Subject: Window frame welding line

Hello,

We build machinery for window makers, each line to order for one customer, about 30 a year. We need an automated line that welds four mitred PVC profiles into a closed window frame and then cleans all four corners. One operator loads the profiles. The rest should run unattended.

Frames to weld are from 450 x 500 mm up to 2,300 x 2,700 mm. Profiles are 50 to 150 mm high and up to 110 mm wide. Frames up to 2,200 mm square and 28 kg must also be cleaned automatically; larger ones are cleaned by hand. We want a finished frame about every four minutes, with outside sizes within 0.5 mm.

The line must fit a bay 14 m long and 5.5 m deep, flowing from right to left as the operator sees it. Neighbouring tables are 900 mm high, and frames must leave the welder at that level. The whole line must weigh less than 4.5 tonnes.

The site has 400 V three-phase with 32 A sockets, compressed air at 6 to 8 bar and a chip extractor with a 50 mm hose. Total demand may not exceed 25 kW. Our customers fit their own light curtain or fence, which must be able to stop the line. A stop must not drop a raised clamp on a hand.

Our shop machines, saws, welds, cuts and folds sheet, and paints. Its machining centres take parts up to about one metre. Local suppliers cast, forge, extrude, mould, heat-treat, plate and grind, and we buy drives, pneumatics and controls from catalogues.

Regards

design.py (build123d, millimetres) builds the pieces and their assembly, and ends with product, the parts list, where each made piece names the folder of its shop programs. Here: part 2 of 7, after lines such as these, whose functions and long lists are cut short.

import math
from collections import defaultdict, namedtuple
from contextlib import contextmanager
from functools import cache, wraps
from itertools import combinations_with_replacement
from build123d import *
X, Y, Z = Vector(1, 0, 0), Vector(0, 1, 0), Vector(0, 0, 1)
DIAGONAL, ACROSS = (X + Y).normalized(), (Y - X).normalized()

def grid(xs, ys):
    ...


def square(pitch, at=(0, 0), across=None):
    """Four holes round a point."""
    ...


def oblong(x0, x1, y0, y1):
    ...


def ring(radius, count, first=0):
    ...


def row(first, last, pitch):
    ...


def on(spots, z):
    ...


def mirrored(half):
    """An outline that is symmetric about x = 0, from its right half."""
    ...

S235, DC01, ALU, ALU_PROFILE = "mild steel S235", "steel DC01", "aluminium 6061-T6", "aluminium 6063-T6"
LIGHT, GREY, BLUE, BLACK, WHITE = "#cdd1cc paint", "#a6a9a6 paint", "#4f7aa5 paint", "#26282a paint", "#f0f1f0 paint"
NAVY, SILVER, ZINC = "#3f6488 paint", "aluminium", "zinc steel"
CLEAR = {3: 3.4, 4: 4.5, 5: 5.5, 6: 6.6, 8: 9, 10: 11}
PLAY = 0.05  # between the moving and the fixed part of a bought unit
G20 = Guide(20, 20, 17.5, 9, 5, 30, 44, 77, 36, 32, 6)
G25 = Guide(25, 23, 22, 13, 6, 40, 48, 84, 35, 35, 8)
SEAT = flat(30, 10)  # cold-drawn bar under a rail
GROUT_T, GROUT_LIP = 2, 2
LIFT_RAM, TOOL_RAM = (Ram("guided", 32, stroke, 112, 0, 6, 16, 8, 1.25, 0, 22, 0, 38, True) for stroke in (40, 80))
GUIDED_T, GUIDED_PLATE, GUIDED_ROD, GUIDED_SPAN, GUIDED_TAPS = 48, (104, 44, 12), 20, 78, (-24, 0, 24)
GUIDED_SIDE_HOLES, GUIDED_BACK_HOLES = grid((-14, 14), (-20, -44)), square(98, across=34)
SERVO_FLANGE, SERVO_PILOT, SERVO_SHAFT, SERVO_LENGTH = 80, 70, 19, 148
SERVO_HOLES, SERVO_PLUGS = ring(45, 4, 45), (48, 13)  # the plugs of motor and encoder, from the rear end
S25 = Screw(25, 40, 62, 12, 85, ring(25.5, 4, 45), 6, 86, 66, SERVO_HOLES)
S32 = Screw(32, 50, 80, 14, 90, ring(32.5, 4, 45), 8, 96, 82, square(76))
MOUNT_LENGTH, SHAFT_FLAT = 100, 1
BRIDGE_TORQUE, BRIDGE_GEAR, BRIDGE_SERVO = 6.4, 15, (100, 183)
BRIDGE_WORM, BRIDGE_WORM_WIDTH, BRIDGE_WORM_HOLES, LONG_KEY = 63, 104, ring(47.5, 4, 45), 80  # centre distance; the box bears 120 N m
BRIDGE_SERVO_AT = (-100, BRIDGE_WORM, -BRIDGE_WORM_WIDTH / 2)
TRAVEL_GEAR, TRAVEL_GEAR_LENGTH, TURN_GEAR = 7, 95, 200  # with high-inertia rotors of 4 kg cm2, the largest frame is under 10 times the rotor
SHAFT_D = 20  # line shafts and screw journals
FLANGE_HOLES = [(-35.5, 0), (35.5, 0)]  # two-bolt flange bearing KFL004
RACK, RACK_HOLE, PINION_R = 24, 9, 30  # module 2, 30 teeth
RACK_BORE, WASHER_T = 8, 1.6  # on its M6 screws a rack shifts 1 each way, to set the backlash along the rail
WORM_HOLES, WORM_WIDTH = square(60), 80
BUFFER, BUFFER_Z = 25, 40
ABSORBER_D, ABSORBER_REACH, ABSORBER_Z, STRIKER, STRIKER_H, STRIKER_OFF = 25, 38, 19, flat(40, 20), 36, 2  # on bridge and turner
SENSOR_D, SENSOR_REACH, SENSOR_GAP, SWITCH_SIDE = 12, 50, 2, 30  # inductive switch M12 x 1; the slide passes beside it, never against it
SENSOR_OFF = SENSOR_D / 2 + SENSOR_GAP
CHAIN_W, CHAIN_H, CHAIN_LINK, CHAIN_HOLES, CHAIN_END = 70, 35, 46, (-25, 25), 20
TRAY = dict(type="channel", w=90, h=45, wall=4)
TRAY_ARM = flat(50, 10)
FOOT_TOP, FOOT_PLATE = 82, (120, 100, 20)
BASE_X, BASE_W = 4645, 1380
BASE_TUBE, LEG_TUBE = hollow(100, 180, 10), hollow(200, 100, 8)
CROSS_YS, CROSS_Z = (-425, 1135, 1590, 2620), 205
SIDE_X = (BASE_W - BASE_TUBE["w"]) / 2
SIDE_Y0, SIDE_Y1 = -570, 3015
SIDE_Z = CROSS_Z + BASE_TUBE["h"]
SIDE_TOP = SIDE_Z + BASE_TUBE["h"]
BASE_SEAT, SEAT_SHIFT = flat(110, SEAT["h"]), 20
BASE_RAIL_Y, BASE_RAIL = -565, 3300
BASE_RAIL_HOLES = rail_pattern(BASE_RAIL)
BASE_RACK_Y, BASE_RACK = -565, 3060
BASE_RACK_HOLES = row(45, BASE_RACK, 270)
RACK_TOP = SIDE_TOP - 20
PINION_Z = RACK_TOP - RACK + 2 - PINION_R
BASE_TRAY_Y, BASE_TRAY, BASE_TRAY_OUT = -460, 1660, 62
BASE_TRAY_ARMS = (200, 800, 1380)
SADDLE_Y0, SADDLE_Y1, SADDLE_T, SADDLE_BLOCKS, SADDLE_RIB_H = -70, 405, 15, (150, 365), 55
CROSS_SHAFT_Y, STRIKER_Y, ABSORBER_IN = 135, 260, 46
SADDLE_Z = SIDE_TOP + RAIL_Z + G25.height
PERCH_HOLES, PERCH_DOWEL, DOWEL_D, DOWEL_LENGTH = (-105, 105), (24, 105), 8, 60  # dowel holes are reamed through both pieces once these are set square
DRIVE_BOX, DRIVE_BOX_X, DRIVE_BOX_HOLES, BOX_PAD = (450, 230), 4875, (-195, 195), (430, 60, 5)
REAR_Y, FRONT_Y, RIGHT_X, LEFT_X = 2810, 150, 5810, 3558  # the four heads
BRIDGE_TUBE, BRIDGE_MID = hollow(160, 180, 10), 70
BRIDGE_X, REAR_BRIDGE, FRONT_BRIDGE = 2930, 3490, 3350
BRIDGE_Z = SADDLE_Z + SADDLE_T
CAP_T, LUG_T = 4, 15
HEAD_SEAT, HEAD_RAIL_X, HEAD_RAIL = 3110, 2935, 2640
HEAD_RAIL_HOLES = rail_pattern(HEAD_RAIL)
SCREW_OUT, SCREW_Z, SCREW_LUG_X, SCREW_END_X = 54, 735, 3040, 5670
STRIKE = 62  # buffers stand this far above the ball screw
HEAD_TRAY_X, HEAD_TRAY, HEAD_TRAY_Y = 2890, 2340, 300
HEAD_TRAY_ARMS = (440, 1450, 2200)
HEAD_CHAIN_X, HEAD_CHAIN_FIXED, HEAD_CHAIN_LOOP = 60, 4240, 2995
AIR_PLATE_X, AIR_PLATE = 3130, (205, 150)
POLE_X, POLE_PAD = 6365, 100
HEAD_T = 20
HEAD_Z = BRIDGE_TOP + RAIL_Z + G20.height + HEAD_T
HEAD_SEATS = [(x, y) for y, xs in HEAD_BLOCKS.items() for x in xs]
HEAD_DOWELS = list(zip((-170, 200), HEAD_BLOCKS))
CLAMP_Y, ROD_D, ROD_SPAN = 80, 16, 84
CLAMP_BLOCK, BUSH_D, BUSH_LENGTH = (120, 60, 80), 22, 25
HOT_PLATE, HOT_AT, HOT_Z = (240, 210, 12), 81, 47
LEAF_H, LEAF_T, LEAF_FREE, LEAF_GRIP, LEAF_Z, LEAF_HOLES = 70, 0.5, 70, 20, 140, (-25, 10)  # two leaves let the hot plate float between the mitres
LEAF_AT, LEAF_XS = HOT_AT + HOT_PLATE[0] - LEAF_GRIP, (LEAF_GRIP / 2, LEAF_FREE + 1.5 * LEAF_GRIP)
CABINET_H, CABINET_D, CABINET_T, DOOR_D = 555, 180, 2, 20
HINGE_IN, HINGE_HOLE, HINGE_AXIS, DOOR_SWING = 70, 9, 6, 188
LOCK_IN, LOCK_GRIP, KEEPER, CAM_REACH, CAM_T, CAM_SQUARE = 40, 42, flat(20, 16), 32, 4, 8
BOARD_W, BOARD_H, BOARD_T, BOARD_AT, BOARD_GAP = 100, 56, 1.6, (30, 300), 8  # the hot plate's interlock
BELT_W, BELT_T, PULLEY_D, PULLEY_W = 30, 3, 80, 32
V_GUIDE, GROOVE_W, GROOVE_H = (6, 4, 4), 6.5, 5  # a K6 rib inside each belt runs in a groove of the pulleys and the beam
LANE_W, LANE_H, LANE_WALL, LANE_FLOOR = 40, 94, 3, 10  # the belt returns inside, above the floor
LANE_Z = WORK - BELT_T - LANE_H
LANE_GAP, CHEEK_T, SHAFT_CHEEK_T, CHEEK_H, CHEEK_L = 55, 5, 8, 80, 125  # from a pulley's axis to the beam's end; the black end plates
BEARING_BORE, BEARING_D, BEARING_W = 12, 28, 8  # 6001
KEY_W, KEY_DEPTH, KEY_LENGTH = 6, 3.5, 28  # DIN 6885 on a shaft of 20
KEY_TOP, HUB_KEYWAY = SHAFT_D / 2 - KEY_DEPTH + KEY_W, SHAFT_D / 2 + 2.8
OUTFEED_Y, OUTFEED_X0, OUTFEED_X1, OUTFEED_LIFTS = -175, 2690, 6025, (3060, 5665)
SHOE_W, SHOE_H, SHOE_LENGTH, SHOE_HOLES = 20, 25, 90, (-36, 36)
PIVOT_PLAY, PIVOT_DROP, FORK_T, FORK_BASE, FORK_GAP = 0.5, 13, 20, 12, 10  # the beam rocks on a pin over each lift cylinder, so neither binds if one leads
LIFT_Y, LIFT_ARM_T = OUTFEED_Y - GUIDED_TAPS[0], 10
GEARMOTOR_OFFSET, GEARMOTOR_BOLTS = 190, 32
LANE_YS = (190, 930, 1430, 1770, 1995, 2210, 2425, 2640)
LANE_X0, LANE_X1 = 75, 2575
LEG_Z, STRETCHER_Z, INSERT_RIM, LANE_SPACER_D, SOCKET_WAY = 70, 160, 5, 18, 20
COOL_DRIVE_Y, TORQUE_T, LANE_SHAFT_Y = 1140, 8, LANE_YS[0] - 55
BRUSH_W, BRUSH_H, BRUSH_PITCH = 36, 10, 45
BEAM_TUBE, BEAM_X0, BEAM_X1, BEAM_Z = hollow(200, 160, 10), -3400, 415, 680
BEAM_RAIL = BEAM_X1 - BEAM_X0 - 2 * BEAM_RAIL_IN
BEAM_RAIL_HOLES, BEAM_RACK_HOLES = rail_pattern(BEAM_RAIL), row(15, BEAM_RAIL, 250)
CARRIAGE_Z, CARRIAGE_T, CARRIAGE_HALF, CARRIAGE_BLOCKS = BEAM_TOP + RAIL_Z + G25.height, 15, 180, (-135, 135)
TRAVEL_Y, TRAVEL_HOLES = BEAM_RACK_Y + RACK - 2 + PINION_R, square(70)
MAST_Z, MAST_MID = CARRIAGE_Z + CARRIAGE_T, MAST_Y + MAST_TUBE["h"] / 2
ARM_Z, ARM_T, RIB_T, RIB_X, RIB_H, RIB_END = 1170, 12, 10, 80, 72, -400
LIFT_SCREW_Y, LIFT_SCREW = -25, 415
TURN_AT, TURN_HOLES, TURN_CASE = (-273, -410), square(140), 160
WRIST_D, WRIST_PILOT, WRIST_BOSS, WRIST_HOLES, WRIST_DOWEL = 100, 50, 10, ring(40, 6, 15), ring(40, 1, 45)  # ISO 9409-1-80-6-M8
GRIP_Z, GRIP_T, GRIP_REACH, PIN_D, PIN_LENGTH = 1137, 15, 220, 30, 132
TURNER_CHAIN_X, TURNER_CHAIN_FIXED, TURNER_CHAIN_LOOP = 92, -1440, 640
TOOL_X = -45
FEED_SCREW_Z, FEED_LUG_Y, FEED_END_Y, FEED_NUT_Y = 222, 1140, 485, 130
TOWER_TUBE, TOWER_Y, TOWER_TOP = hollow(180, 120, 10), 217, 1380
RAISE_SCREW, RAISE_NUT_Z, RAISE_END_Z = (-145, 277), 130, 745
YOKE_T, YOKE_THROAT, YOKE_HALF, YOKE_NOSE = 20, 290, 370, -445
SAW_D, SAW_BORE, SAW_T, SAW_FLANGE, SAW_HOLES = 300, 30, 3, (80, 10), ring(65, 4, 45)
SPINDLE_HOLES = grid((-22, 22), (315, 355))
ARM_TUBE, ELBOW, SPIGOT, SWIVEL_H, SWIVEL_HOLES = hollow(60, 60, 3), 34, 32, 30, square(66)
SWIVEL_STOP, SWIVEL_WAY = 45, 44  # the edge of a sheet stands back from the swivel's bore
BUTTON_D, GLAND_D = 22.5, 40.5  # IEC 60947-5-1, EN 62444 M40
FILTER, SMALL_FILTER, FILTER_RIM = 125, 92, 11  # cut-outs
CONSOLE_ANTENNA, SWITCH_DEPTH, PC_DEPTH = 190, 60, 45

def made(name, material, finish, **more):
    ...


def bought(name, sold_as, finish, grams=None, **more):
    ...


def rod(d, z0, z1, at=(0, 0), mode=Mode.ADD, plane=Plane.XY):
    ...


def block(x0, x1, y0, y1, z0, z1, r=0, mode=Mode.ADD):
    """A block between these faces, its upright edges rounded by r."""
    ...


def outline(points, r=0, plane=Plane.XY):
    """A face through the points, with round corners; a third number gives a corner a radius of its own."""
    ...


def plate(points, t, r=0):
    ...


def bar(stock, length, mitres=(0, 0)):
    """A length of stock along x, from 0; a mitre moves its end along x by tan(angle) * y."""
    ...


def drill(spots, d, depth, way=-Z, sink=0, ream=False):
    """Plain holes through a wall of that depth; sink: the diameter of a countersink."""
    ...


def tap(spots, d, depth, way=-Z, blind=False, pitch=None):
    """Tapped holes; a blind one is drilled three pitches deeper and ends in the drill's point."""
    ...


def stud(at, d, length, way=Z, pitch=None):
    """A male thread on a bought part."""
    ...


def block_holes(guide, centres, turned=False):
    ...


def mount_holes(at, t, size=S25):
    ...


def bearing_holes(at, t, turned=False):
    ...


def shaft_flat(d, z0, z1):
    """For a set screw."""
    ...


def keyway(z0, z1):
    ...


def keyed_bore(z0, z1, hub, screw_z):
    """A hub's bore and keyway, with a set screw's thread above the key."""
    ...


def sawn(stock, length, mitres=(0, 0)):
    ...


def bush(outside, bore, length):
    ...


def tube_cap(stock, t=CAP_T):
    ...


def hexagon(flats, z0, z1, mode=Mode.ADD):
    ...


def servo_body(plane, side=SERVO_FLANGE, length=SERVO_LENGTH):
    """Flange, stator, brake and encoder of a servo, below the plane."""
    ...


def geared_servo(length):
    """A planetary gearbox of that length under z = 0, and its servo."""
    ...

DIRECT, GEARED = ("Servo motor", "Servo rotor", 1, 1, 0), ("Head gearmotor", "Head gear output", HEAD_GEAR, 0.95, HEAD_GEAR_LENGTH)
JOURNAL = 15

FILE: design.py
def ball_screw(name, length, lead, journal, size=S25, motor=DIRECT):
    """Screw, nut and motor mount with paired angular contact bearings; z = 0 is the mount's face."""
    sold_as = f"ball screw {size.d} x {lead}, {length:g} long, with flange nut and motor mount with paired angular contact bearings"

    @bought(f"{name} screw", sold_as, "steel", material="steel")
    def make_spindle():
        with BuildPart() as p:
            rod(JOURNAL, -63, -45)
            shaft_flat(JOURNAL, -63, -47)
            rod(32, -45, -35 - PLAY)
            rod(SHAFT_D, -45, length + journal)
            rod(size.d, PLAY, length)
        return p.part

    @bought(f"{name} nut", sold_as, "steel", material="steel")
    def make_nut():
        with BuildPart() as p:
            rod(size.flange, 0, size.flange_t)
            rod(size.nut, 0, size.length)
            rod(size.d + 2 * PLAY, 0, size.length, mode=Mode.SUBTRACT)
            drill(on(size.holes, size.flange_t), CLEAR[size.bolt], size.flange_t)
        return p.part

    @bought(f"{name} mount", sold_as, SILVER, round(size.mount ** 2 / 5))
    def make_mount():
        with BuildPart() as p:
            block(*[way * size.mount / 2 for way in (-1, 1, -1, 1)], -MOUNT_LENGTH, 0, 5)
            rod(SERVO_PILOT + 2 * PLAY, -MOUNT_LENGTH, -35, mode=Mode.SUBTRACT)
            rod(SHAFT_D + PLAY, -35, 0, mode=Mode.SUBTRACT)
            block(-size.mount, size.mount, -15, 15, -88, -48, mode=Mode.SUBTRACT)
            tap(on(size.fixings, 0), 6, 14)
            tap(on(SERVO_HOLES, -MOUNT_LENGTH), 5, 14, Z)
        return p.part
    return name, lead, size, motor


HEAD_SCREW = ball_screw("Head", SCREW_END_X - SCREW_LUG_X, 32, 40, S32, GEARED)
LIFT_SCREW_SET = ball_screw("Turner lift", LIFT_SCREW, 5, 0)
FEED_SCREW = ball_screw("Feed", FEED_LUG_Y - FEED_END_Y, 20, 40)
RAISE_SCREW_SET = ball_screw("Tool lift", TOWER_TOP + LUG_T - RAISE_END_Z, 10, 40)
FLANGE_BEARING = "flange bearing KFL004, sealed, for a set screw"


@bought("Flange bearing", FLANGE_BEARING, ZINC, 120)
def make_flange_bearing():
    with BuildPart() as p:
        plate([(-54, 0, 9), (0, -32, 27), (54, 0, 9), (0, 32, 27)], 8)
        for spot in FLANGE_HOLES:
            rod(18, 0, 8, spot)
        rod(50, 0, 18)
        rod(28 + 2 * PLAY, 0, 18, mode=Mode.SUBTRACT)
        rod(34 + 2 * PLAY, 6 - PLAY, 12 + PLAY, mode=Mode.SUBTRACT)
        drill(on(FLANGE_HOLES, 8), 10, 8)
    return p.part


@bought("Flange bearing ring", FLANGE_BEARING, "steel", 50)
def make_flange_bearing_ring():
    with BuildPart() as p:
        rod(28, 1, 28)
        rod(34, 6, 12)
        rod(SHAFT_D, 1, 28, mode=Mode.SUBTRACT)
        tap([(-14, 0, 23)], 5, 5, X)
    return p.part


@bought("Bearing inner ring", "BEARING 6001", "steel")
def make_bearing_inner_ring():
    return bush(17.1, BEARING_BORE, BEARING_W)


@bought("Bearing outer ring", "BEARING 6001", "steel")
def make_bearing_outer_ring():
    return bush(BEARING_D, 17.2, BEARING_W)


RACK_SET = "rack and pinion set, module 2, hardened, 30 teeth, bore 20 with keyway"


def rack(length, holes):
    """Its back lies on y = 0; rack and pinion are drawn to their pitch lines"""
    with BuildPart() as p:
        block(0, length, 0, RACK - 2.2, 0, RACK)
        drill([(x, RACK_HOLE, RACK) for x in holes], RACK_BORE, RACK)
    return p.part


@bought("Base rack", RACK_SET, "blackened steel", material="steel")
def make_base_rack():
    return rack(BASE_RACK, BASE_RACK_HOLES)


@bought("Turner rack", RACK_SET, "blackened steel", material="steel")
def make_turner_rack():
    return rack(BEAM_RAIL, BEAM_RACK_HOLES)


@bought("Pinion", RACK_SET, "blackened steel", 520)
def make_pinion():
    with BuildPart() as p:
        rod(2 * PINION_R, 2, RACK - 2)
        rod(44, 2, RACK + 10)
        keyed_bore(0, RACK + 10, 44, RACK + 4)
    return p.part


def captive(d, z0, z1, play=0, mode=Mode.ADD, out=0):
    """The output of a gearbox, with the bearing that keeps it; with play, its room in the case."""
    rod(d + 2 * play, z0 - play, z1 + out, mode=mode)
    rod(d + 16 + 2 * play, z0 + 8 - play, z1 - 8 + play, mode=mode)


def finned_motor(plane, d, length):
    rod(d - 12, 0, length, plane=plane)
    for z0, z1 in ((0, 10), (length - 55, length)):
        rod(d, z0, z1, plane=plane)
    for k in range(6):
        extrude(outline(oblong(-d / 2 + 1, d / 2 - 1, -1.5, 1.5), 0, Plane(plane.location * Rot(0, 0, 30 * k))), amount=length - 50, dir=plane.z_dir)


def worm_case(corners, width, holes, thread, motor):
    with BuildPart() as p:
        block(*corners, -width, 0, 8)
        motor()
        captive(32, -width, 0, PLAY, Mode.SUBTRACT)
        tap(on(holes, 0), thread, 14)
    return p.part


def worm_output(width):
    with BuildPart() as p:
        captive(32, -width, 0)
        rod(44, -width - 18, -width - 1)
        rod(32, -width - 1, 0)
        keyed_bore(-width - 18, 0, 44, -width - 10)
    return p.part


BRIDGE_DRIVE = f"servo motor 2 kW 400 V, 100 flange, with worm gearbox size {BRIDGE_WORM}, {BRIDGE_GEAR}:1, 120 N m, hollow shaft 20 with keyway, 24 V brake, absolute encoder"
COOL_DRIVE = "motor 400 V 0.37 kW with worm gearbox 20:1, hollow shaft 20 with keyway"
BELT_DRIVE = "motor 400 V 0.25 kW with parallel shaft gearbox 9:1, output shaft 20 with key"
TRAVEL_DRIVE = f"high-inertia servo motor 750 W with planetary gearbox {TRAVEL_GEAR}:1, 24 V brake, absolute encoder"
TURN_DRIVE = f"high-inertia servo rotary actuator 750 W, right-angle reducer {TURN_GEAR}:1, crossed roller bearing, flange ISO 9409-1-80-6-M8 with pilot boss and pin, shaft seal, brake, absolute encoder"


@bought("Bridge gearmotor", BRIDGE_DRIVE, "#3a3d40 paint", 13000)
def make_bridge_gearmotor():
    def motor():
        face = Plane(BRIDGE_SERVO_AT, x_dir=Z, z_dir=X)
        rod(76, 0, 30, plane=face)
        servo_body(face, *BRIDGE_SERVO)
    return worm_case((-72, 72, -72, 102), BRIDGE_WORM_WIDTH, BRIDGE_WORM_HOLES, 8, motor)


@bought("Bridge gear output", BRIDGE_DRIVE, "steel", 800)
def make_bridge_gear_output():
    return worm_output(BRIDGE_WORM_WIDTH)


@bought("Cooling gearmotor", COOL_DRIVE, "#2448c0 paint", 8500)
def make_cooling_gearmotor():
    return worm_case((-40, 50, -48, 72), WORM_WIDTH, WORM_HOLES, 6, lambda: finned_motor(Plane((50, 32, -WORM_WIDTH / 2 - 22), z_dir=X), 120, 200))


@bought("Cooling gear output", COOL_DRIVE, "steel", 800)
def make_cooling_gear_output():
    return worm_output(WORM_WIDTH)


@bought("Belt gearmotor", BELT_DRIVE, "#8d98a6 paint", 8500)
def make_belt_gearmotor():
    with BuildPart() as p:
        block(-40, GEARMOTOR_OFFSET + 40, -40, 40, -56, -6, 39)
        rod(76, -6, 0)
        finned_motor(Plane((GEARMOTOR_OFFSET, 0, -6)), 115, 180)
        captive(SHAFT_D, -46, 0, PLAY, Mode.SUBTRACT)
        tap(on(ring(GEARMOTOR_BOLTS, 4), 0), 6, 14)
    return p.part


@bought("Belt gear output", BELT_DRIVE, "steel", 500)
def make_belt_gear_output():
    with BuildPart() as p:
        captive(SHAFT_D, -46, 0, out=CHEEK_T + (LANE_W + PULLEY_W) / 2)
        keyway(CHEEK_T, CHEEK_T + LANE_W)
    return p.part


@bought("Travel gearmotor", TRAVEL_DRIVE, "#3a3d40 paint", 5600)
def make_travel_gearmotor():
    with BuildPart() as p:
        block(-45, 45, -45, 45, -10, 0, 6)
        geared_servo(TRAVEL_GEAR_LENGTH)
        captive(SHAFT_D, -50, 0, PLAY, Mode.SUBTRACT)
        drill(on(TRAVEL_HOLES, 0), CLEAR[6], 10)
    return p.part


@bought("Travel gear output", TRAVEL_DRIVE, "steel", 500)
def make_travel_gear_output():
    with BuildPart() as p:
        captive(SHAFT_D, -50, 0, out=CARRIAGE_T + G25.height)
        keyway(CARRIAGE_T, CARRIAGE_T + G25.height + GROUT_T)
    return p.part


@bought("Turn actuator", TURN_DRIVE, "#3a3d40 paint", 10500)
def make_turn_actuator():
    with BuildPart() as p:
        block(*[way * (TURN_CASE / 2 + 3) for way in (-1, 1, -1, 1)], 0, 12, 10)
        rod(TURN_CASE, 0, 100)
        block(-88, 0, -42, 42, 13, 97)
        servo_body(Plane((-88, 0, 55), x_dir=Y, z_dir=X))
        captive(WRIST_D, 0, 60, PLAY, Mode.SUBTRACT)
        rod(WRIST_D + 2 * PLAY, 59, 60 + PLAY, mode=Mode.SUBTRACT)
        rod(30, 0, 100, mode=Mode.SUBTRACT)
        drill(on(TURN_HOLES, 12), CLEAR[8], 12)
    return p.part


@bought("Turn flange", TURN_DRIVE, "steel", 2700)
def make_turn_flange():
    low = GRIP_Z + GRIP_T - ARM_Z - ARM_T
    with BuildPart() as p:
        captive(WRIST_D, 0, 60)
        rod(WRIST_D, low, 0)
        rod(WRIST_PILOT, low - WRIST_BOSS, low)
        rod(DOWEL_D - 0.02, low - WRIST_BOSS, low, WRIST_DOWEL[0])
        chamfer(p.edges().group_by(Axis.Z)[0], 1)
        rod(30, low - WRIST_BOSS, 60, mode=Mode.SUBTRACT)
        tap(on(WRIST_HOLES, low), 8, 16, Z)
    return p.part


@bought("Buffer", "rubber buffer 25 x 25 with M6 stud", "black rubber", 25)
def make_buffer():
    with BuildPart() as p:
        rod(BUFFER, 0, BUFFER)
        stud((0, 0, 0), 6, 8, -Z)
    return p.part


@bought("Home switch", "inductive proximity switch M12 x 1, side sensing, 4 mm, 24 V PNP, with plug", "brass", 40)
def make_home_switch():
    with BuildPart() as p:
        stud((0, 0, SENSOR_REACH), SENSOR_D, SENSOR_REACH + 26, -Z, 1)
        rod(10, -36, -26)
    return p.part


@bought("Shock absorber", "self-compensating hydraulic shock absorber M25 x 1.5, stroke 25, 136 J", "blackened steel", 300)
def make_shock_absorber():
    """Its plunger is drawn out, in one with the body"""
    with BuildPart() as p:
        stud((0, 0, 0), ABSORBER_D, 95, -Z, 1.5)
        rod(8, 0, ABSORBER_REACH)
        rod(20, ABSORBER_REACH - 12, ABSORBER_REACH)
    return p.part


def chain(name, fixed, loop, height):
    """An energy chain's lower run, on z = 0 along x, and its bend. The upper run travels: it is among the cables"""
    r, way, length = height / 2, math.copysign(1, loop - fixed), abs(loop - fixed)

    def band(inset):
        def at(x, z):
            return Vector(way * x, 0, r + z)
        outer, inner = r - inset, r - CHAIN_H + inset
        runs = [at(length, -inner), at(-CHAIN_END, -inner), at(-CHAIN_END, -outer), at(length, -outer)], [at(length, outer), at(length, inner)]
        edges = [Edge.make_line(a, b) for run in runs for a, b in zip(run, run[1:])]
        return Face(Wire(edges + [Edge.make_three_point_arc(at(length, -k), at(length + k, 0), at(length, k)) for k in (outer, inner)]))

    @bought(name, f"energy chain {CHAIN_W} x {CHAIN_H}, pitch {CHAIN_LINK}, with end brackets", "black plastic", round(1.2 * (2 * length + math.pi * r)), material="PA6")
    def make_chain():
        with BuildPart() as p:
            extrude(band(0), amount=CHAIN_W / 2, dir=Y, both=True)
            extrude(band(4), amount=CHAIN_W / 2 - 15, dir=Y, both=True, mode=Mode.SUBTRACT)
            # gaps between the links' cross bars
            gaps = [Plane((way * s, 0, 0), z_dir=Z) for s in row(CHAIN_LINK, length - 12, CHAIN_LINK)]
            gaps += [Plane(Vector(way * length, 0, r) + out * r, x_dir=Y.cross(out), z_dir=-out) for out in (Z.rotate(Axis.Y, way * a) for a in row(18, 170, 24))]
            add([Solid.make_box(16, CHAIN_W - 30, CHAIN_H + 4, Plane(gap.location * Pos(-8, 15 - CHAIN_W / 2, -2))) for gap in gaps], mode=Mode.SUBTRACT)
            tap([(0, y, 0) for y in CHAIN_HOLES], 6, 14, Z)
        return p.part
    return name, fixed, loop, height


BASE_CHAIN_FIXED, BASE_CHAIN_LOOP = 1000, -330
HEAD_CHAIN = chain("Head chain", HEAD_CHAIN_FIXED, HEAD_CHAIN_LOOP, HEAD_Z - HEAD_T - BRIDGE_Z - TRAY["wall"])
BASE_CHAIN = chain("Bridge chain", BASE_CHAIN_FIXED, BASE_CHAIN_LOOP, SADDLE_Z - SIDE_Z - TRAY["wall"])
TURNER_CHAIN = chain("Turner chain", TURNER_CHAIN_FIXED, TURNER_CHAIN_LOOP, MAST_Z + CHAIN_H - BEAM_Z - TRAY["wall"])


@bought("Chain end", f"moving end bracket for energy chain {CHAIN_W} x {CHAIN_H}, with strain relief", "black plastic", 60, material="PA6")
def make_chain_end():
    with BuildPart() as p:
        block(-CHAIN_END, CHAIN_END, -CHAIN_W / 2, CHAIN_W / 2, -CHAIN_H, 0)
        block(-CHAIN_END, CHAIN_END, 15 - CHAIN_W / 2, CHAIN_W / 2 - 15, 4 - CHAIN_H, -4, mode=Mode.SUBTRACT)
        tap([(0, y, 0) for y in CHAIN_HOLES], 6, 14)
    return p.part


@bought("Machine foot", "levelling foot 110, M20, for floor anchors", ZINC, 900)
def make_machine_foot():
    with BuildPart() as p:
        revolve(outline([(0, 0), (55, 0), (55, 12), (20, 24), (0, 24)], 0, Plane.XZ), Axis.Z)
        hexagon(24, 24, 36)
        stud((0, 0, 36), 20, FOOT_TOP - 37)
    return p.part


@bought("Table foot", "levelling foot M12 with anchor plate 140 x 50", ZINC, 520)
def make_table_foot():
    with BuildPart() as p:
        block(-70, 70, -25, 25, 0, 12, 6)
        drill([(-52, 0, 12), (52, 0, 12)], 13, 12)
        hexagon(19, 12, 30)
        stud((0, 0, 30), 12, 80)
    return p.part


@bought("Stand foot", "levelling foot 60, M12", ZINC, 200)
def make_stand_foot():
    with BuildPart() as p:
        revolve(outline([(0, 0), (30, 0), (30, 8), (12, 20), (0, 20)], 0, Plane.XZ), Axis.Z)
        hexagon(17, 20, 30)
        stud((0, 0, 30), 12, 80)
    return p.part


# The ribs that grip a tube or a sheet are left off the inserts, plugs and bushings
@bought("Leg insert", "threaded tube insert M12 for 40 x 40 x 3", "black plastic", 45, material="PA6")
def make_leg_insert():
    with BuildPart() as p:
        block(-20, 20, -20, 20, -INSERT_RIM, 0, 4)
        block(-17, 17, -17, 17, 0, 30, 3)
        tap([(0, 0, 30)], 12, 30 + INSERT_RIM)
    return p.part


@bought("Tube plug", "ribbed plug for tube 40 x 40 x 3", "#cdd1cc plastic", 10, material="HDPE")
def make_tube_plug():
    with BuildPart() as p:
        block(-20, 20, -20, 20, 0, 3, 4)
        block(-17, 17, -17, 17, -12, 0, 3)
    return p.part


@cache
def brush(length):
    """Enters a strip of that length in the parts list, and gives its name."""
    name = f"Brush strip {length:g}"

    @bought(name, f"self-adhesive table brush {BRUSH_W} x {BRUSH_H}, cut to {length:g}", "#333436 plastic", round(0.25 * length))
    def make_brush():
        with BuildPart() as p:
            block(0, length, -BRUSH_W / 2, BRUSH_W / 2, 0, BRUSH_H / 2)
            add([Solid.make_box(BRUSH_PITCH - 15, BRUSH_W - 6, BRUSH_H / 2, Plane((x, 3 - BRUSH_W / 2, BRUSH_H / 2))) for x in row(7, length - BRUSH_PITCH + 10, BRUSH_PITCH)])
        return p.part
    return name


def belt(length):
    (foot, tip, rise), r = V_GUIDE, PULLEY_D / 2
    across = mirrored([(tip / 2, r - rise), (foot / 2, r), (BELT_W / 2, r), (BELT_W / 2, r + BELT_T)])
    upper, lower = (outline([(y, side * z) for y, z in across], 0, Plane.YZ) for side in (1, -1))
    with BuildPart() as p:
        for run in (upper, lower):
            extrude(run, amount=length, dir=X)
        revolve(lower, Axis.Y, 180)
        revolve(upper.moved(Pos(length, 0, 0)), Axis((length, 0, 0), Y), 180)
    return p.part


@bought("Cooling belt", "polyurethane conveyor belt 30 x 3 with K6 V-guide, spliced in place", "#d9ddd8 plastic", material="TPU")
def make_cooling_belt():
    return belt(LANE_X1 - LANE_X0)


@bought("Outfeed belt", "polyurethane conveyor belt 30 x 3 with K6 V-guide, spliced in place", "#8a8d8a plastic", material="TPU")
def make_outfeed_belt():
    return belt(OUTFEED_X1 - OUTFEED_X0)


def parallel_key(name, length):
    @bought(name, f"parallel key DIN 6885 6 x 6 x {length}", "steel", round(0.28 * length))
    def make_key():
        with BuildPart() as p:
            block(SHAFT_D / 2 - KEY_DEPTH, KEY_TOP, -KEY_W / 2, KEY_W / 2, 0, length)
        return p.part


parallel_key("Key", KEY_LENGTH)
parallel_key("Long key", LONG_KEY)


@bought("Dowel", f"ISO2338 {DOWEL_D}x{DOWEL_LENGTH}", "steel")
def make_dowel():
    with BuildPart() as p:
        rod(DOWEL_D, 0, DOWEL_LENGTH)
        chamfer(p.edges().filter_by(GeomType.CIRCLE), DOWEL_D / 10)
    return p.part


def keyed_shaft(name, length):
    @bought(name, f"keyed shaft 20 h9, C45, keyway to DIN 6885, cut to {length:g}", "steel", material="steel")
    def make_shaft():
        with BuildPart() as p:
            rod(SHAFT_D, 0, length)
            keyway(0, length)
        return p.part
    return length


LANE_SHAFT = keyed_shaft("Lane shaft", LANE_YS[-1] + LANE_W / 2 - LANE_SHAFT_Y)
CROSS_SHAFT = keyed_shaft("Cross shaft", 2 * SIDE_X - BASE_TUBE["w"] - 4)


@bought("Clamp bush", "sintered bronze bush 16 x 22 x 25", "bronze", 30)
def make_clamp_bush():
    with BuildPart() as p:
        add(bush(BUSH_D + 0.045, ROD_D + 0.06, BUSH_LENGTH))  # s7 outside
        chamfer(p.edges().filter_by(GeomType.CIRCLE), 0.8)
    return p.part


@bought("Hot plate", "welding mirror 230 V 1500 W in PTFE cloth, with thermocouple and manual-reset thermal cut-out, 200 to 300 C", "#4a2408 paint", 2000, material="aluminium")
def make_hot_plate():
    length, height, t = HOT_PLATE
    with BuildPart() as p:
        plate(oblong(0, length, 0, height), t, 5)
        tap([(length - LEAF_XS[0], LEAF_Z + side * z - HOT_Z, t) for side, z in grid((-1, 1), LEAF_HOLES)], 5, t)
    return p.part


# ---------------------------------------------------------------- controls
DIN_W, DIN_H = 35, 7.5  # top-hat rail to IEC 60715
DIN_LENGTH, DIN_HOLES = 360, (-170, 170)


@bought("DIN rail", "top-hat rail IEC 60715 35 x 7.5", ZINC, material="steel")
def make_din_rail():
    half = [(13.5, 0), (13.5, DIN_H - 1), (DIN_W / 2, DIN_H - 1), (DIN_W / 2, DIN_H), (12.5, DIN_H), (12.5, 1)]
    with BuildPart() as p:
        extrude(outline(half + [(-y, z) for y, z in half[::-1]], 0, Plane.YZ), amount=DIN_LENGTH / 2, dir=X, both=True)
        drill([(x, 0, 1) for x in DIN_HOLES], CLEAR[5], 1)
    return p.part


MODULES = {
    "Valve island": ("valve island, 7 x 5/2 solenoid valves 24 V, flow regulators, check valves on the clamps' lifting side, pressure regulator, field bus node, on a rail clip", 150, 110, 75, 1100, "#b8bcc0 plastic"),
    "IO module": ("remote I/O module 24 V, 16 inputs, 8 outputs, field bus, on a rail clip", 70, 100, 70, 250, "#d8d8d0 plastic"),
    "Temperature controller": ("temperature controller 24 V for a thermocouple, on a rail clip", 45, 90, 100, 200, "#303030 plastic"),
    "Cut-out contactor": ("two-pole contactor 230 V 25 A, coil 24 V 2 W, on a rail clip", 18, 85, 65, 130, "#d8d8d0 plastic"),
    "Solid-state relay": ("solid-state relay 230 V 20 A with heat sink, on a rail clip", 25, 100, 105, 250, "#303030 plastic"),
    "Terminal block": ("terminal block set 32 A with earth terminals and fuses, on a rail clip", 70, 60, 48, 200, "#9a9a9a plastic"),
    "PLC": ("PLC with motion control and field bus master 24 V, on a rail clip", 100, 100, 75, 450, "#45505a plastic"),
    "Safety relay": ("two-channel safety relay 24 V with instant and delayed contacts, on a rail clip", 23, 100, 115, 200, "#e0c020 plastic"),
    "Contactor": ("contactor 400 V 40 A, coil 24 V, with circuit breaker, on a rail clip", 55, 110, 105, 800, "#d8d8d0 plastic"),
    "Power supply": ("power supply 400 V to 24 V 20 A, on a rail clip", 65, 125, 125, 1100, "#b8bcc0 paint"),
    "Servo drive": ("servo drive 230 V 750 W, 5 A rated, 15 A peak, safe torque off, brake output, on a rail clip", 55, 160, 135, 1100, "#303030 plastic"),
    "Bridge servo drive": ("servo drive 400 V 2 kW, 6 A rated, 12 A peak, safe torque off, brake output, on a rail clip", 65, 160, 135, 1500, "#303030 plastic"),
    "Belt inverter": ("frequency inverter 400 V 0.75 kW, 2.3 A, safe torque off, with heat sink, on a rail clip", 45, 140, 130, 800, "#45505a plastic"),
    "Inverter": ("frequency inverter 400 V 2.2 kW, 5.6 A, safe torque off, with heat sink and fan, on a rail clip", 70, 140, 130, 1200, "#45505a plastic"),
}
DRIVE_MODULES, DRIVE_GAP = ("Servo drive", "Bridge servo drive", "Belt inverter", "Inverter"), 12  # for their cooling air


def module(name, sold_as, w, h, depth, grams, finish):
    @bought(name, sold_as, finish, grams)
    def make_module():
        with BuildPart() as p:
            block(-w / 2, w / 2, -h / 2, h / 2, 4, depth - 14)
            block(-w / 2, w / 2, 18 - h / 2, h / 2 - 18, 4, depth)
            block(-w, w, -DIN_W / 2, DIN_W / 2, DIN_H - 1, DIN_H, mode=Mode.SUBTRACT)
            block(-w, w, 0.5 - DIN_W / 2, DIN_W / 2 - 0.5, 0, DIN_H, mode=Mode.SUBTRACT)
        return p.part


for title, facts in MODULES.items():
    module(title, *facts)


@bought("Board spacer", "nylon spacer 6 x 3.2 x 8", "white plastic", 1, material="PA6")
def make_board_spacer():
    return bush(6, 3.2, BOARD_GAP)


HINGE = "screw-on cabinet hinge 40 x 40, steel pin"


def hinge_leaf(way, knuckles):
    """It lies on z = 0, on that side of the axis, which runs along y."""
    for y0, y1 in knuckles:
        rod(10, y0, y1, (0, HINGE_AXIS), plane=Plane.XZ)
        block(*sorted((0, 6 * way)), y0, y1, 0, 3)
    block(*sorted((5 * way, 20 * way)), -20, 20, 0, 3)
    drill([(way * HINGE_HOLE, 0, 3)], CLEAR[4], 3)


@bought("Hinge leaf", HINGE, LIGHT, 24)
def make_hinge_leaf():
    with BuildPart() as p:
        hinge_leaf(-1, ((-20, -8), (8, 20)))
        rod(4, -20, 20, (0, HINGE_AXIS), plane=Plane.XZ)
    return p.part


@bought("Door leaf", HINGE, LIGHT, 16)
def make_door_leaf():
    with BuildPart() as p:
        hinge_leaf(1, ((PLAY - 8, 8 - PLAY),))
        rod(4 + 2 * PLAY, -20, 20, (0, HINGE_AXIS), Mode.SUBTRACT, Plane.XZ)
    return p.part


def panel_fitting(d, head, height, depth):
    """A fitting that a lock nut draws against a panel, whose face is z = 0."""
    rod(head, 0, height)
    stud((0, 0, 0), d, 12, -Z, 1.5)
    rod(d - 2, -depth, 0)


def lock_nut(d, flats, finish="black plastic", grams=6):
    @bought(f"Lock nut M{d}", f"lock nut M{d} x 1.5", finish, grams)
    def make_lock_nut():
        with BuildPart() as p:
            hexagon(flats, 0, 6)
            tap([(0, 0, 6)], d, 6, pitch=1.5)
        return p.part


lock_nut(22, 27)
lock_nut(40, 46)
lock_nut(ABSORBER_D, 30, "blackened steel", 15)


LOCK = f"cam lock M22, grip {LOCK_GRIP}, with friction spring"


@bought("Door lock", LOCK, "chrome", 60)
def make_door_lock():
    with BuildPart() as p:
        panel_fitting(22, 30, 6, LOCK_GRIP - 1)
        rod(14 + 2 * PLAY, -LOCK_GRIP, 6, mode=Mode.SUBTRACT)
        rod(17 + 2 * PLAY, -24 - PLAY, -16 + PLAY, mode=Mode.SUBTRACT)
    return p.part


@bought("Lock spindle", LOCK, "chrome", 40)
def make_lock_spindle():
    with BuildPart() as p:
        rod(14, -LOCK_GRIP, 6)
        rod(17, -24, -16)
        block(*[way * CAM_SQUARE / 2 for way in (-1, 1, -1, 1)], 0.5 - LOCK_GRIP - CAM_T, 0, 1)
        block(-5, 5, -1.5, 1.5, 3, 6, mode=Mode.SUBTRACT)
        tap([(0, 0, 0.5 - LOCK_GRIP - CAM_T)], 5, 10, Z)
    return p.part


def button(name, sold_as, colour, head, height, depth=40, neck=6):
    @bought(name, sold_as, colour, 45)
    def make_button():
        with BuildPart() as p:
            panel_fitting(22, 29, neck, depth)
            rod(head, neck, height)
        return p.part


for title, colour in (("Green", "#30d040"), ("Yellow", "#e8d020"), ("Blue", "#4090f0"), ("Orange", "#f07830")):
    button(f"{title} button", "push button 22 mm, 24 V", f"{colour} plastic", 23, 11)
button("Stop button", "emergency stop button 22 mm, two break contacts", "#c01818 plastic", 40, 28)
button("Main switch", "main switch 400 V 40 A, lockable, 22 mm", "#d82020 plastic", 48, 36, SWITCH_DEPTH)
button("Signal lamp", "signal lamp 24 V LED, 22 mm base", "#f4f4f4 plastic", 55, 95, neck=25)


@bought("Antenna", "WLAN rod antenna with M12 x 1 bulkhead base", "#d8dad8 plastic", 25)
def make_antenna():
    with BuildPart() as p:
        rod(16, 0, 14)
        rod(9, 14, 95)
        stud((0, 0, 0), SENSOR_D, 12, -Z, 1)
    return p.part

def air_filter(name, sold_as, cut_out, depth, height, grams):
    """It snaps into a sheet, whose face is z = 0."""
    half, rim = cut_out / 2, cut_out / 2 + FILTER_RIM

    @bought(name, sold_as, "#b4b7b4 plastic", grams, material="ABS")
    def make_filter():
        with BuildPart() as p:
            block(-rim, rim, -rim, rim, 0, height, 4)
            block(-half, half, -half, half, -depth, 0, 2)
            block(-half - 0.5, half + 0.5, -15, 15, -CABINET_T - 4, -CABINET_T)
            block(3 - half, half - 3, 3 - half, half - 3, -depth, height - 3, mode=Mode.SUBTRACT)
            for y in row(12 - half, half - 10, 11):
                block(8 - half, half - 8, y - 3, y + 3, height - 3, height, mode=Mode.SUBTRACT)
        return p.part


air_filter("Filter fan", "filter fan 24 V 5 W, 60 m3/h, IP54, snap-in", FILTER, 55, 6, 400)
air_filter("Vent hood", "louvred vent hood with filter mat, snap-in", SMALL_FILTER, 12, 28, 120)


@bought("Guard switch", "coded non-contact guard switch 24 V, two channels, with a self-adhesive tag for the door", "#d8c020 plastic", 70)
def make_guard_switch():
    with BuildPart() as p:
        block(-17, 17, -30, 30, 0, 13, 3)
        drill([(0, 0, 13)], CLEAR[5], 13)
    return p.part


@bought("Cable gland", "multiple cable gland M40 x 1.5 with strain relief", "black plastic", 30)
def make_cable_gland():
    with BuildPart() as p:
        panel_fitting(40, 50, 8, 12)
        rod(34, -12, 8, mode=Mode.SUBTRACT)
    return p.part


@bought("Cable bushing", "push-in cable bushing 22.5", "black plastic", 2, material="PA6")
def make_cable_bushing():
    with BuildPart() as p:
        rod(26, 0, 1.5)
        rod(BUTTON_D, -6, 0)
        rod(17, -6, 1.5, mode=Mode.SUBTRACT)
    return p.part


PLUG_R, PLUG_LENGTH = 36, 150


@bought("Mains plug", "mains plug IEC 60309, 400 V 32 A, 3P + N + PE, with cord grip", "#b02020 plastic", 300)
def make_mains_plug():
    """It lies on the floor along y, its cord grip at the origin."""
    with BuildPart() as p:
        revolve(outline([(0, 0), (16, 0), (16, 25), (30, 45), (30, 95), (PLUG_R, 95), (PLUG_R, 105), (31, 105), (31, PLUG_LENGTH), (27, PLUG_LENGTH), (27, 110), (0, 110)]), Axis.Y)
    return p.part


@bought("Air service unit", "air filter regulator G1/2 with shut-off valve and pressure switch, 6 to 8 bar", "#b8bcc0 paint", 1100)
def make_air_service_unit():
    with BuildPart() as p:
        block(-65, 65, -25, 25, 0, 55, 4)
        for x in (-32, 32):
            rod(42, -40, 75, (x, 30), plane=Plane.XZ)
        tap([(-45, 0, 0), (45, 0, 0)], 5, 10, Z)
    return p.part


@bought("Dump valve", "3/2 soft-start and exhaust valve G1/2, solenoid 24 V, normally venting, with silencer", "#b8bcc0 paint", 650)
def make_dump_valve():
    with BuildPart() as p:
        block(-33, 33, -25, 25, 0, 55, 4)
        block(-15, 15, 25, 55, 12, 48)
        rod(24, 25, 70, (0, 30), plane=Plane.XZ)
        tap([(-15, 0, 0), (15, 0, 0)], 5, 10, Z)
    return p.part


@bought("Photocell", "diffuse photocell M12 x 1, 24 V PNP, with plug", "brass", 30)
def make_photocell():
    with BuildPart() as p:
        stud((0, 0, 0), SENSOR_D, 45, -Z, 1)
        rod(10, -55, -45)
    return p.part


# ---------------------------------------------------------------- support arms and consoles
SWIVEL, ELBOW_SWIVEL = (f"support arm {kind} 60 with adjustable friction brake and stops" for kind in ("swivel", "elbow swivel"))


def stop_sector(half, play, mode):
    """The swivel's stop tooth, or the recess that it runs in."""
    tooth = outline(oblong(30, 36 + play, 10 - play, 18 + play), 0, Plane.XZ).rotate(Axis.Z, -half)
    revolve(tooth, Axis.Z, 2 * half, mode=mode)


def swivel_base(name, sold_as):
    @bought(name, sold_as, LIGHT, 500)
    def make_swivel_base():
        with BuildPart() as p:
            block(-42, 42, -42, 42, 0, 8, 8)
            rod(78, 0, 24)
            rod(56 + 2 * PLAY, 4 - PLAY, 24, mode=Mode.SUBTRACT)
            rod(66 + 2 * PLAY, 10 - PLAY, 18 + PLAY, mode=Mode.SUBTRACT)
            stop_sector(SWIVEL_STOP + 8, PLAY, Mode.SUBTRACT)
            rod(36, 0, 8, mode=Mode.SUBTRACT)
            drill(on(SWIVEL_HOLES, 8), CLEAR[6], 8)
        return p.part


swivel_base("Swivel base", SWIVEL)
swivel_base("Elbow swivel base", ELBOW_SWIVEL)


def spigot(origin, way):
    """The end of a fitting that is screwed inside the arm's tube."""
    half = ARM_TUBE["w"] / 2 - ARM_TUBE["wall"] - 0.2
    extrude(outline(oblong(-half, half, -half, half), ARM_TUBE["wall"], Plane(origin, x_dir=Y, z_dir=way)), amount=SPIGOT, dir=way)
    for side in (-1, 1):
        tap([Vector(origin) + way * SPIGOT / 2 + Y * side * half], 5, 9, -Y * side)


def swivel_journal():
    rod(56, 4, 25)
    rod(66, 10, 18)
    stop_sector(8, 0, Mode.ADD)
    rod(76, 25, SWIVEL_H)


def elbow(z, foot):
    """The axes cross at that height: one comes up from below, the other leaves along x."""
    half, plane = ARM_TUBE["w"] / 2 + 1, Plane((0, 0, z), x_dir=X, z_dir=-Y)
    extrude(outline([(-half, -ELBOW), (half, -ELBOW), (half, -half), (ELBOW, -half), (ELBOW, half), (-half, half, 55)], 0, plane), amount=half, dir=Y, both=True)
    spigot((ELBOW, 0, z), X)
    foot()
    extrude(outline([(-18, -70), (18, -70), (18, -18, 5), (70, -18), (70, 18), (-18, 18, 42)], 0, plane), amount=18, dir=Y, both=True, mode=Mode.SUBTRACT)


@bought("Swivel neck", SWIVEL, LIGHT, 400)
def make_swivel_neck():
    with BuildPart() as p:
        swivel_journal()
        spigot((0, 0, SWIVEL_H), Z)
        rod(36, 0, SWIVEL_H + SPIGOT, mode=Mode.SUBTRACT)
    return p.part


@bought("Elbow swivel neck", ELBOW_SWIVEL, "#e2e3e1 paint", 750)
def make_elbow_swivel_neck():
    with BuildPart() as p:
        elbow(SWIVEL_H + ELBOW, swivel_journal)
    return p.part


@bought("Elbow", "support arm elbow 60, 90 degrees", "#e2e3e1 paint", 500)
def make_elbow():
    with BuildPart() as p:
        elbow(0, lambda: spigot((0, 0, -ELBOW), -Z))
    return p.part


WELDER_PC, CLEANER_PC, BEZEL, BEZEL_T = (426, 262), (300, 245), 20, 8


def pc_holes(size, at=(0, 0)):
    return square(size[0] - BEZEL - 4, at, size[1] - BEZEL - 4)


def panel_pc(name, inches, size, finish, grams):
    (w, h), sold_as = size, f"panel PC {inches} inch, 24 V"

    @bought(f"{name} panel PC", sold_as, finish, grams)
    def make_panel_pc():
        with BuildPart() as p:
            block(-w / 2, w / 2, -h / 2, h / 2, 0, BEZEL_T, 4)
            block(BEZEL - w / 2, w / 2 - BEZEL, BEZEL - h / 2, h / 2 - BEZEL, -PC_DEPTH, 0)
            block(BEZEL - w / 2, w / 2 - BEZEL, BEZEL - h / 2, h / 2 - BEZEL, BEZEL_T - 2, BEZEL_T, mode=Mode.SUBTRACT)
            tap(on(pc_holes(size), 0), 4, 7, Z)
        return p.part

    @bought(f"{name} screen", sold_as, "#f4f6f8 plastic", grams // 10)
    def make_screen():
        with BuildPart() as p:
            block(BEZEL - w / 2, w / 2 - BEZEL, BEZEL - h / 2, h / 2 - BEZEL, BEZEL_T - 2, BEZEL_T)
        return p.part


panel_pc("Welder", 15.6, WELDER_PC, "#2c2e30 plastic", 4500)
panel_pc("Cleaner", 12.1, CLEANER_PC, "#a9adab plastic", 3500)
KEYBOARD_HOLES, MOUSE_HOLES = [(-165, 0), (75, 0)], [(155, -25), (155, 25)]


@bought("Keyboard", "industrial keyboard USB, stud mounted", "#5c5f60 plastic", 600)
def make_keyboard():
    with BuildPart() as p:
        block(-188, 100, -55, 55, 0, 14, 5)
        add([Solid.make_box(15, 15, 3, Plane((x, y, 14))) for x, y in grid(row(-183, 80, 18.6), row(-46, 35, 19))])
        tap(on(KEYBOARD_HOLES, 0), 4, 9, Z)
    return p.part


@bought("Mouse", "industrial pointing device USB, stud mounted", "#d8d8d8 plastic", 150)
def make_mouse():
    with BuildPart() as p:
        block(125, 185, -50, 50, 0, 24, 22)
        fillet(p.edges().group_by(Axis.Z)[-1], 10)
        tap(on(MOUSE_HOLES, 0), 4, 9, Z)
    return p.part


# ---------------------------------------------------------------- the cleaner's spindles
SAW_MOTOR = "saw motor 400 V 1.5 kW, 2800 rpm, with spring-applied brake 5 N m, flange mounted, arbor 30 with M20 thread"
SPINDLE = "high-frequency spindle motor 0.55 kW, 18000 rpm, with ER11 collet and groove cutter 4"
ARBOR = YOKE_T / 2 - TOOL_X - SAW_T / 2  # from the motor's face to the blade


@bought("Saw motor", SAW_MOTOR, "#5a6068 paint", 13500)
def make_saw_motor():
    with BuildPart() as p:
        rod(160, -12, 0)
        finned_motor(Plane((0, 0, -12), z_dir=-Z), 130, 290)
        captive(SAW_BORE, -120, 0, PLAY, Mode.SUBTRACT)
        tap(on(SAW_HOLES, 0), 8, 14)
    return p.part


@bought("Saw arbor", SAW_MOTOR, "steel", 2500)
def make_saw_arbor():
    with BuildPart() as p:
        captive(SAW_BORE, -120, 0, out=ARBOR + SAW_T + 8)
        rod(SAW_FLANGE[0], ARBOR - SAW_FLANGE[1], ARBOR)
        stud((0, 0, ARBOR + SAW_T + 8), 20, 35)
    return p.part


@bought("Saw blade", "carbide tipped saw blade 300 x 30, 96 teeth, for PVC", "steel", material="steel")
def make_saw_blade():
    teeth = zip(ring(SAW_D / 2 - 7, 96), ring(SAW_D / 2, 96, 0.2))
    with BuildPart() as p:
        plate([point for tooth in teeth for point in tooth], SAW_T)
        rod(SAW_BORE + 0.04, 0, SAW_T, mode=Mode.SUBTRACT)
    return p.part


@bought("Groove spindle", SPINDLE, SILVER, 2200)
def make_groove_spindle():
    """Its foot lies on z = 0; the cutter points to -y."""
    with BuildPart() as p:
        block(-30, 30, 260, 420, 0, 65, 0)
        chamfer(p.edges().filter_by(Axis.Y).group_by(Axis.Z)[-1], 12)
        rod(14 + 2 * PLAY, -290, -260, (0, -TOOL_X - YOKE_T / 2), Mode.SUBTRACT, Plane.XZ)
        rod(30 + 2 * PLAY, -380 - PLAY, -280 + PLAY, (0, -TOOL_X - YOKE_T / 2), Mode.SUBTRACT, Plane.XZ)
        tap(on(SPINDLE_HOLES, 0), 6, 14, Z)
    return p.part


@bought("Groove rotor", SPINDLE, "steel", 500)
def make_groove_rotor():
    with BuildPart() as p:
        for d, y0, y1 in ((30, 280, 380), (14, 235, 280), (19, 222, 240), (4, 190, 222)):
            rod(d, -y1, -y0, (0, -TOOL_X - YOKE_T / 2), plane=Plane.XZ)
    return p.part


# ================================================================ welder: base
CROSS_BEAM = BASE_W - 2 * CAP_T
LEG_RISE, LEG_RUN = CROSS_Z - FOOT_TOP, LEG_TUBE["w"] * math.sqrt(2)


@made("Cross beam", S235, LIGHT)
def make_cross_beam():
    return sawn(BASE_TUBE, CROSS_BEAM)


@made("Rear cross beam", S235, LIGHT)
def make_rear_cross_beam():
    with BuildPart() as p:
        bar(BASE_TUBE, CROSS_BEAM)
        tap([(CROSS_BEAM / 2 + DRIVE_BOX_X - BASE_X + x, 0, BASE_TUBE["h"] / 2) for x in DRIVE_BOX_HOLES], 6, BASE_TUBE["wall"])
    return p.part


@made("Splayed leg", S235, LIGHT)
def make_splayed_leg():
    return sawn(LEG_TUBE, LEG_RISE * math.sqrt(2), (-45, -45))


@made("Foot plate", S235, LIGHT)
def make_foot_plate():
    w, d, t = FOOT_PLATE
    with BuildPart() as p:
        plate(oblong(-w / 2, w / 2, -d / 2, d / 2), t, 8)
        tap([(0, 0, t)], 20, t)
    return p.part


@made("Base cap", S235, LIGHT)
def make_base_cap():
    return tube_cap(BASE_TUBE)


def side_beam(inward):
    with BuildPart() as p:
        bar(BASE_TUBE, SIDE_Y1 - SIDE_Y0)
        z = RACK_TOP - RACK_HOLE - (SIDE_Z + SIDE_TOP) / 2
        tap([(BASE_RACK_Y - SIDE_Y0 + s, inward * BASE_TUBE["w"] / 2, z) for s in BASE_RACK_HOLES], 6, BASE_TUBE["wall"], -Y * inward)
    return p.part


@made("Left side beam", S235, LIGHT)
def make_left_side_beam():
    return side_beam(-1)


@made("Right side beam", S235, LIGHT)
def make_right_side_beam():
    return side_beam(1)


@made("Base rail seat", S235, GREY)
def make_base_rail_seat():
    t = BASE_SEAT["h"]
    with BuildPart() as p:
        bar(BASE_SEAT, SIDE_Y1 - SIDE_Y0)
        tap([(BASE_RAIL_Y - SIDE_Y0 + s, -SEAT_SHIFT, t / 2) for s in BASE_RAIL_HOLES], G25.screw, t)
        tap([(REAR_Y + BRIDGE_MID + y - SIDE_Y0, -SEAT_SHIFT, t / 2) for y in PERCH_HOLES], 10, t)
        drill([(REAR_Y + BRIDGE_MID + PERCH_DOWEL[1] - SIDE_Y0, PERCH_DOWEL[0] - SEAT_SHIFT, t / 2)], DOWEL_D, t, ream=True)
    return p.part


BUFFER_SWITCH = (SWITCH_SIDE, GROUT_T + G20.height - SENSOR_OFF)


@made("Buffer lug", S235, LIGHT)
def make_buffer_lug():
    with BuildPart() as p:
        plate([(-20, 0), (SWITCH_SIDE + 14, 0), (SWITCH_SIDE + 14, BUFFER_Z + 12, 4), (-20, BUFFER_Z + 12, 4)], LUG_T)
        tap([(0, BUFFER_Z, LUG_T)], 6, LUG_T)
        tap([(*BUFFER_SWITCH, LUG_T)], SENSOR_D, LUG_T, pitch=1)
    return p.part


def absorber_lug(x0, x1, height, absorbers, switch):
    with BuildPart() as p:
        plate([(x0, 0), (x1, 0), (x1, height + ABSORBER_Z, 4), (x0, height + ABSORBER_Z, 4)], LUG_T)
        tap([(x, height, LUG_T) for x in absorbers], ABSORBER_D, LUG_T, pitch=1.5)
        tap([(switch, height, LUG_T)], SENSOR_D, LUG_T, pitch=1)
    return p.part


@made("Absorber lug", S235, LIGHT)
def make_absorber_lug():
    return absorber_lug(-ABSORBER_Z, SWITCH_SIDE + 12, ABSORBER_Z, [0], SWITCH_SIDE)


@made("Striker", S235, LIGHT)
def make_striker():
    return sawn(STRIKER, STRIKER_H)


TRAY_ARM_LENGTH, TRAY_ARM_HOLE = 230, 185


@made("Tray arm", S235, LIGHT)
def make_tray_arm():
    with BuildPart() as p:
        bar(TRAY_ARM, TRAY_ARM_LENGTH)
        tap([(TRAY_ARM_HOLE, 0, TRAY_ARM["h"] / 2)], 5, TRAY_ARM["h"])
    return p.part


def chain_tray(length, arms, fixed):
    with BuildPart() as p:
        bar(TRAY, length)
        drill([(x, 0, TRAY["wall"]) for x in arms], CLEAR[5], TRAY["wall"], sink=11.3)
        drill([(fixed, y, TRAY["wall"]) for y in CHAIN_HOLES], CLEAR[6], TRAY["wall"])
    return p.part


@made("Base chain tray", ALU_PROFILE, SILVER)
def make_base_chain_tray():
    return chain_tray(BASE_TRAY, BASE_TRAY_ARMS, BASE_CHAIN_FIXED - BASE_TRAY_Y)


# ================================================================ welder: bridges
@made("Rear bridge", S235, LIGHT)
def make_rear_bridge():
    with BuildPart() as p:
        bar(BRIDGE_TUBE, REAR_BRIDGE)
        drill([(POLE_X - BRIDGE_X, 0, BRIDGE_TUBE["h"] / 2)], 25, BRIDGE_TUBE["wall"])
        drill([(POLE_X - BRIDGE_X, BRIDGE_TUBE["w"] / 2, 30)], 25, BRIDGE_TUBE["wall"], -Y)
    return p.part


@made("Front bridge", S235, LIGHT)
def make_front_bridge():
    return sawn(BRIDGE_TUBE, FRONT_BRIDGE)


@made("Bridge cap", S235, LIGHT)
def make_bridge_cap():
    return tube_cap(BRIDGE_TUBE)


@made("Bridge rail seat", S235, GREY)
def make_bridge_rail_seat():
    t = SEAT["h"]
    with BuildPart() as p:
        bar(SEAT, HEAD_SEAT)
        tap([(HEAD_RAIL_X - BRIDGE_X + s, 0, t / 2) for s in HEAD_RAIL_HOLES], G20.screw, t)
        tap([(RIGHT_X - BRIDGE_X + x, 0, t / 2) for x in sorted({x for x, _ in HEAD_SEATS})], 8, t)
        drill([(RIGHT_X - BRIDGE_X + x, 0, t / 2) for x, _ in HEAD_DOWELS], DOWEL_D, t, ream=True)
    return p.part


SADDLE_HOLES = block_holes(G25, [(0, y) for y in SADDLE_BLOCKS], True)
SADDLE_CHAIN = [(BASE_TUBE["w"] / 2 + BASE_TRAY_OUT + x, SADDLE_BLOCKS[1]) for x in CHAIN_HOLES]


@made("Saddle", S235, LIGHT)
def make_saddle():
    with BuildPart() as p:
        plate(oblong(-70, 55, SADDLE_Y0, SADDLE_Y1), SADDLE_T, 6)
        drill(on(SADDLE_HOLES, SADDLE_T), CLEAR[6], SADDLE_T)
    return p.part


@made("Chain saddle", S235, LIGHT)
def make_chain_saddle():
    with BuildPart() as p:
        plate([(-70, SADDLE_Y0), (55, SADDLE_Y0), (55, SADDLE_Y1 - 80), (150, SADDLE_Y1 - 80), (150, SADDLE_Y1), (-70, SADDLE_Y1)], SADDLE_T, 6)
        drill(on(SADDLE_HOLES + SADDLE_CHAIN, SADDLE_T), CLEAR[6], SADDLE_T)
    return p.part


@made("Saddle rib", S235, LIGHT)
def make_saddle_rib():
    face = BRIDGE_TUBE["w"] / 2
    with BuildPart() as p:
        plate([(face, 0), (SADDLE_Y1 - 10, 0), (SADDLE_Y1 - 10, 15), (SADDLE_BLOCKS[0] + 40, SADDLE_RIB_H), (face, SADDLE_RIB_H)], SADDLE_T)
    return p.part


@made("Bridge foot", S235, LIGHT)
def make_bridge_foot():
    with BuildPart() as p:
        plate(oblong(-50, 50, PERCH_HOLES[0] - 20, PERCH_HOLES[1] + 20), SADDLE_T, 6)
        drill([(0, y, SADDLE_T) for y in PERCH_HOLES], CLEAR[10], SADDLE_T)
        drill([(-PERCH_DOWEL[0], PERCH_DOWEL[1], SADDLE_T)], DOWEL_D, SADDLE_T, ream=True)
    return p.part


@made("Bridge spacer", S235, ZINC)
def make_bridge_spacer():
    return bush(35, CLEAR[10], GROUT_T + G25.height)


HANGER_T, HANGER_X, GEAR_X = 10, 515, 400
HANGER_H = BRIDGE_Z - PINION_Z
HANGER = [(-55, -50, 10), (55, -50, 10), (55, 40, 20), (65 - CROSS_SHAFT_Y, HANGER_H), (-65 - CROSS_SHAFT_Y, HANGER_H), (-65 - CROSS_SHAFT_Y, HANGER_H - 30, 20)]


@made("Shaft hanger", S235, GREY)
def make_shaft_hanger():
    with BuildPart() as p:
        plate(HANGER, HANGER_T)
        bearing_holes((0, 0), HANGER_T)
    return p.part


@made("Gearmotor hanger", S235, GREY)
def make_gearmotor_hanger():
    with BuildPart() as p:
        plate(HANGER, HANGER_T)
        drill([(0, 0, HANGER_T)], 36, HANGER_T)
        drill(on(BRIDGE_WORM_HOLES, HANGER_T), CLEAR[8], HANGER_T)
    return p.part


@made("Screw lug", S235, LIGHT)
def make_screw_lug():
    with BuildPart() as p:
        plate([(-SCREW_OUT, -56), (56, -56, 6), (56, STRIKE + 15, 6), (-SCREW_OUT, STRIKE + 15)], LUG_T)
        mount_holes((0, 0), LUG_T, S32)
        tap([(0, STRIKE, LUG_T)], 6, LUG_T)
        tap([(SWITCH_SIDE, STRIKE, LUG_T)], SENSOR_D, LUG_T, pitch=1)
    return p.part


def end_lug(out):
    with BuildPart() as p:
        plate([(-out, -50), (30, -50, 6), (30, 50, 6), (-out, 50)], HANGER_T)
        bearing_holes((0, 0), HANGER_T, True)
    return p.part


@made("Screw end lug", S235, LIGHT)
def make_screw_end_lug():
    return end_lug(SCREW_OUT)


@made("Head buffer lug", S235, LIGHT)
def make_head_buffer_lug():
    with BuildPart() as p:
        plate([(-SCREW_OUT, -70), (-38, -70, 4), (-25, -25, 10), (18, -25, 4), (18, 15, 4), (-SCREW_OUT, 15)], LUG_T)
        tap([(0, 0, LUG_T)], 6, LUG_T)
    return p.part


@made("Head chain tray", ALU_PROFILE, SILVER)
def make_head_chain_tray():
    return chain_tray(HEAD_TRAY, HEAD_TRAY_ARMS, HEAD_CHAIN_FIXED - HEAD_TRAY_X)


FORK_Z = LANE_Z - SHOE_H - FORK_GAP - FORK_BASE
LIFT_ARM_Z = FORK_Z - LIFT_RAM.reach - LIFT_RAM.body - LIFT_RAM.stroke


@made("Belt lift arm", S235, LIGHT)
def make_belt_lift_arm():
    """From the cylinder's middle, x toward the bridge."""
    reach, nose, half = BRIDGE_MID - BRIDGE_TUBE["w"] / 2 - LIFT_Y, -LIFT_RAM.side / 2, GUIDED_T / 2 + 2
    with BuildPart() as p:
        plate([(reach, -50), (reach, 50), (-nose, half), (nose, half, 3), (nose, -half, 3), (-nose, -half)], LIFT_ARM_T)
        drill(on(GUIDED_BACK_HOLES, LIFT_ARM_T), CLEAR[6], LIFT_ARM_T)
    return p.part


PIVOT_Z, PRONG = LANE_Z - PIVOT_DROP - FORK_Z, 12


@made("Belt fork", S235, ZINC)
def make_belt_fork():
    """From the cylinder's middle, x toward the bridge and y up."""
    middle, gap, top, end = OUTFEED_Y - LIFT_Y, SHOE_W / 2 + 0.3, PIVOT_Z + 9, GUIDED_TAPS[-1] + 14
    near, far = middle + gap + PRONG, middle - gap - PRONG
    with BuildPart() as p:
        plate([(far, 0), (end, 0), (end, FORK_BASE), (near, FORK_BASE), (near, top), (middle + gap, top), (middle + gap, FORK_BASE), (middle - gap, FORK_BASE), (middle - gap, top), (far, top)], FORK_T)
        drill([(far, PIVOT_Z, FORK_T / 2)], DOWEL_D, near - far, X, ream=True)
        drill([(x, FORK_BASE, FORK_T / 2) for x in GUIDED_TAPS[::2]], CLEAR[8], FORK_BASE, -Y)
    return p.part


AIR_Z, AIR_UNIT_X, DUMP_X = 10 - AIR_PLATE[1] / 2, -32, 66
AIR_HOLES = [(x, AIR_Z) for x in (AIR_UNIT_X - 45, AIR_UNIT_X + 45, DUMP_X - 15, DUMP_X + 15)]


@made("Air plate", S235, LIGHT)
def make_air_plate():
    w, h = AIR_PLATE
    with BuildPart() as p:
        plate([(-w / 2, -h, 5), (w / 2, -h, 5), (w / 2, 0), (-w / 2, 0)], CAP_T)
        drill(on(AIR_HOLES, CAP_T), CLEAR[5], CAP_T)
    return p.part


POLE_PAD_T = 12


@made("Pole pad", S235, LIGHT)
def make_pole_pad():
    with BuildPart() as p:
        plate(oblong(-POLE_PAD / 2, POLE_PAD / 2, -POLE_PAD / 2, POLE_PAD / 2), POLE_PAD_T, 8)
        drill([(0, 0, POLE_PAD_T)], 36, POLE_PAD_T)
        tap(on(SWIVEL_HOLES, POLE_PAD_T), 6, POLE_PAD_T)
    return p.part


# ================================================================ welding head
def along_mitre(s, across=0):
    return tuple(DIAGONAL * s + ACROSS * across)[:2]


HEAD_FIXINGS = block_holes(G20, HEAD_SEATS)
HEAD_CHAIN_HOLES = [(HEAD_CHAIN_X, HEAD_TRAY_Y + y) for y in CHAIN_HOLES]
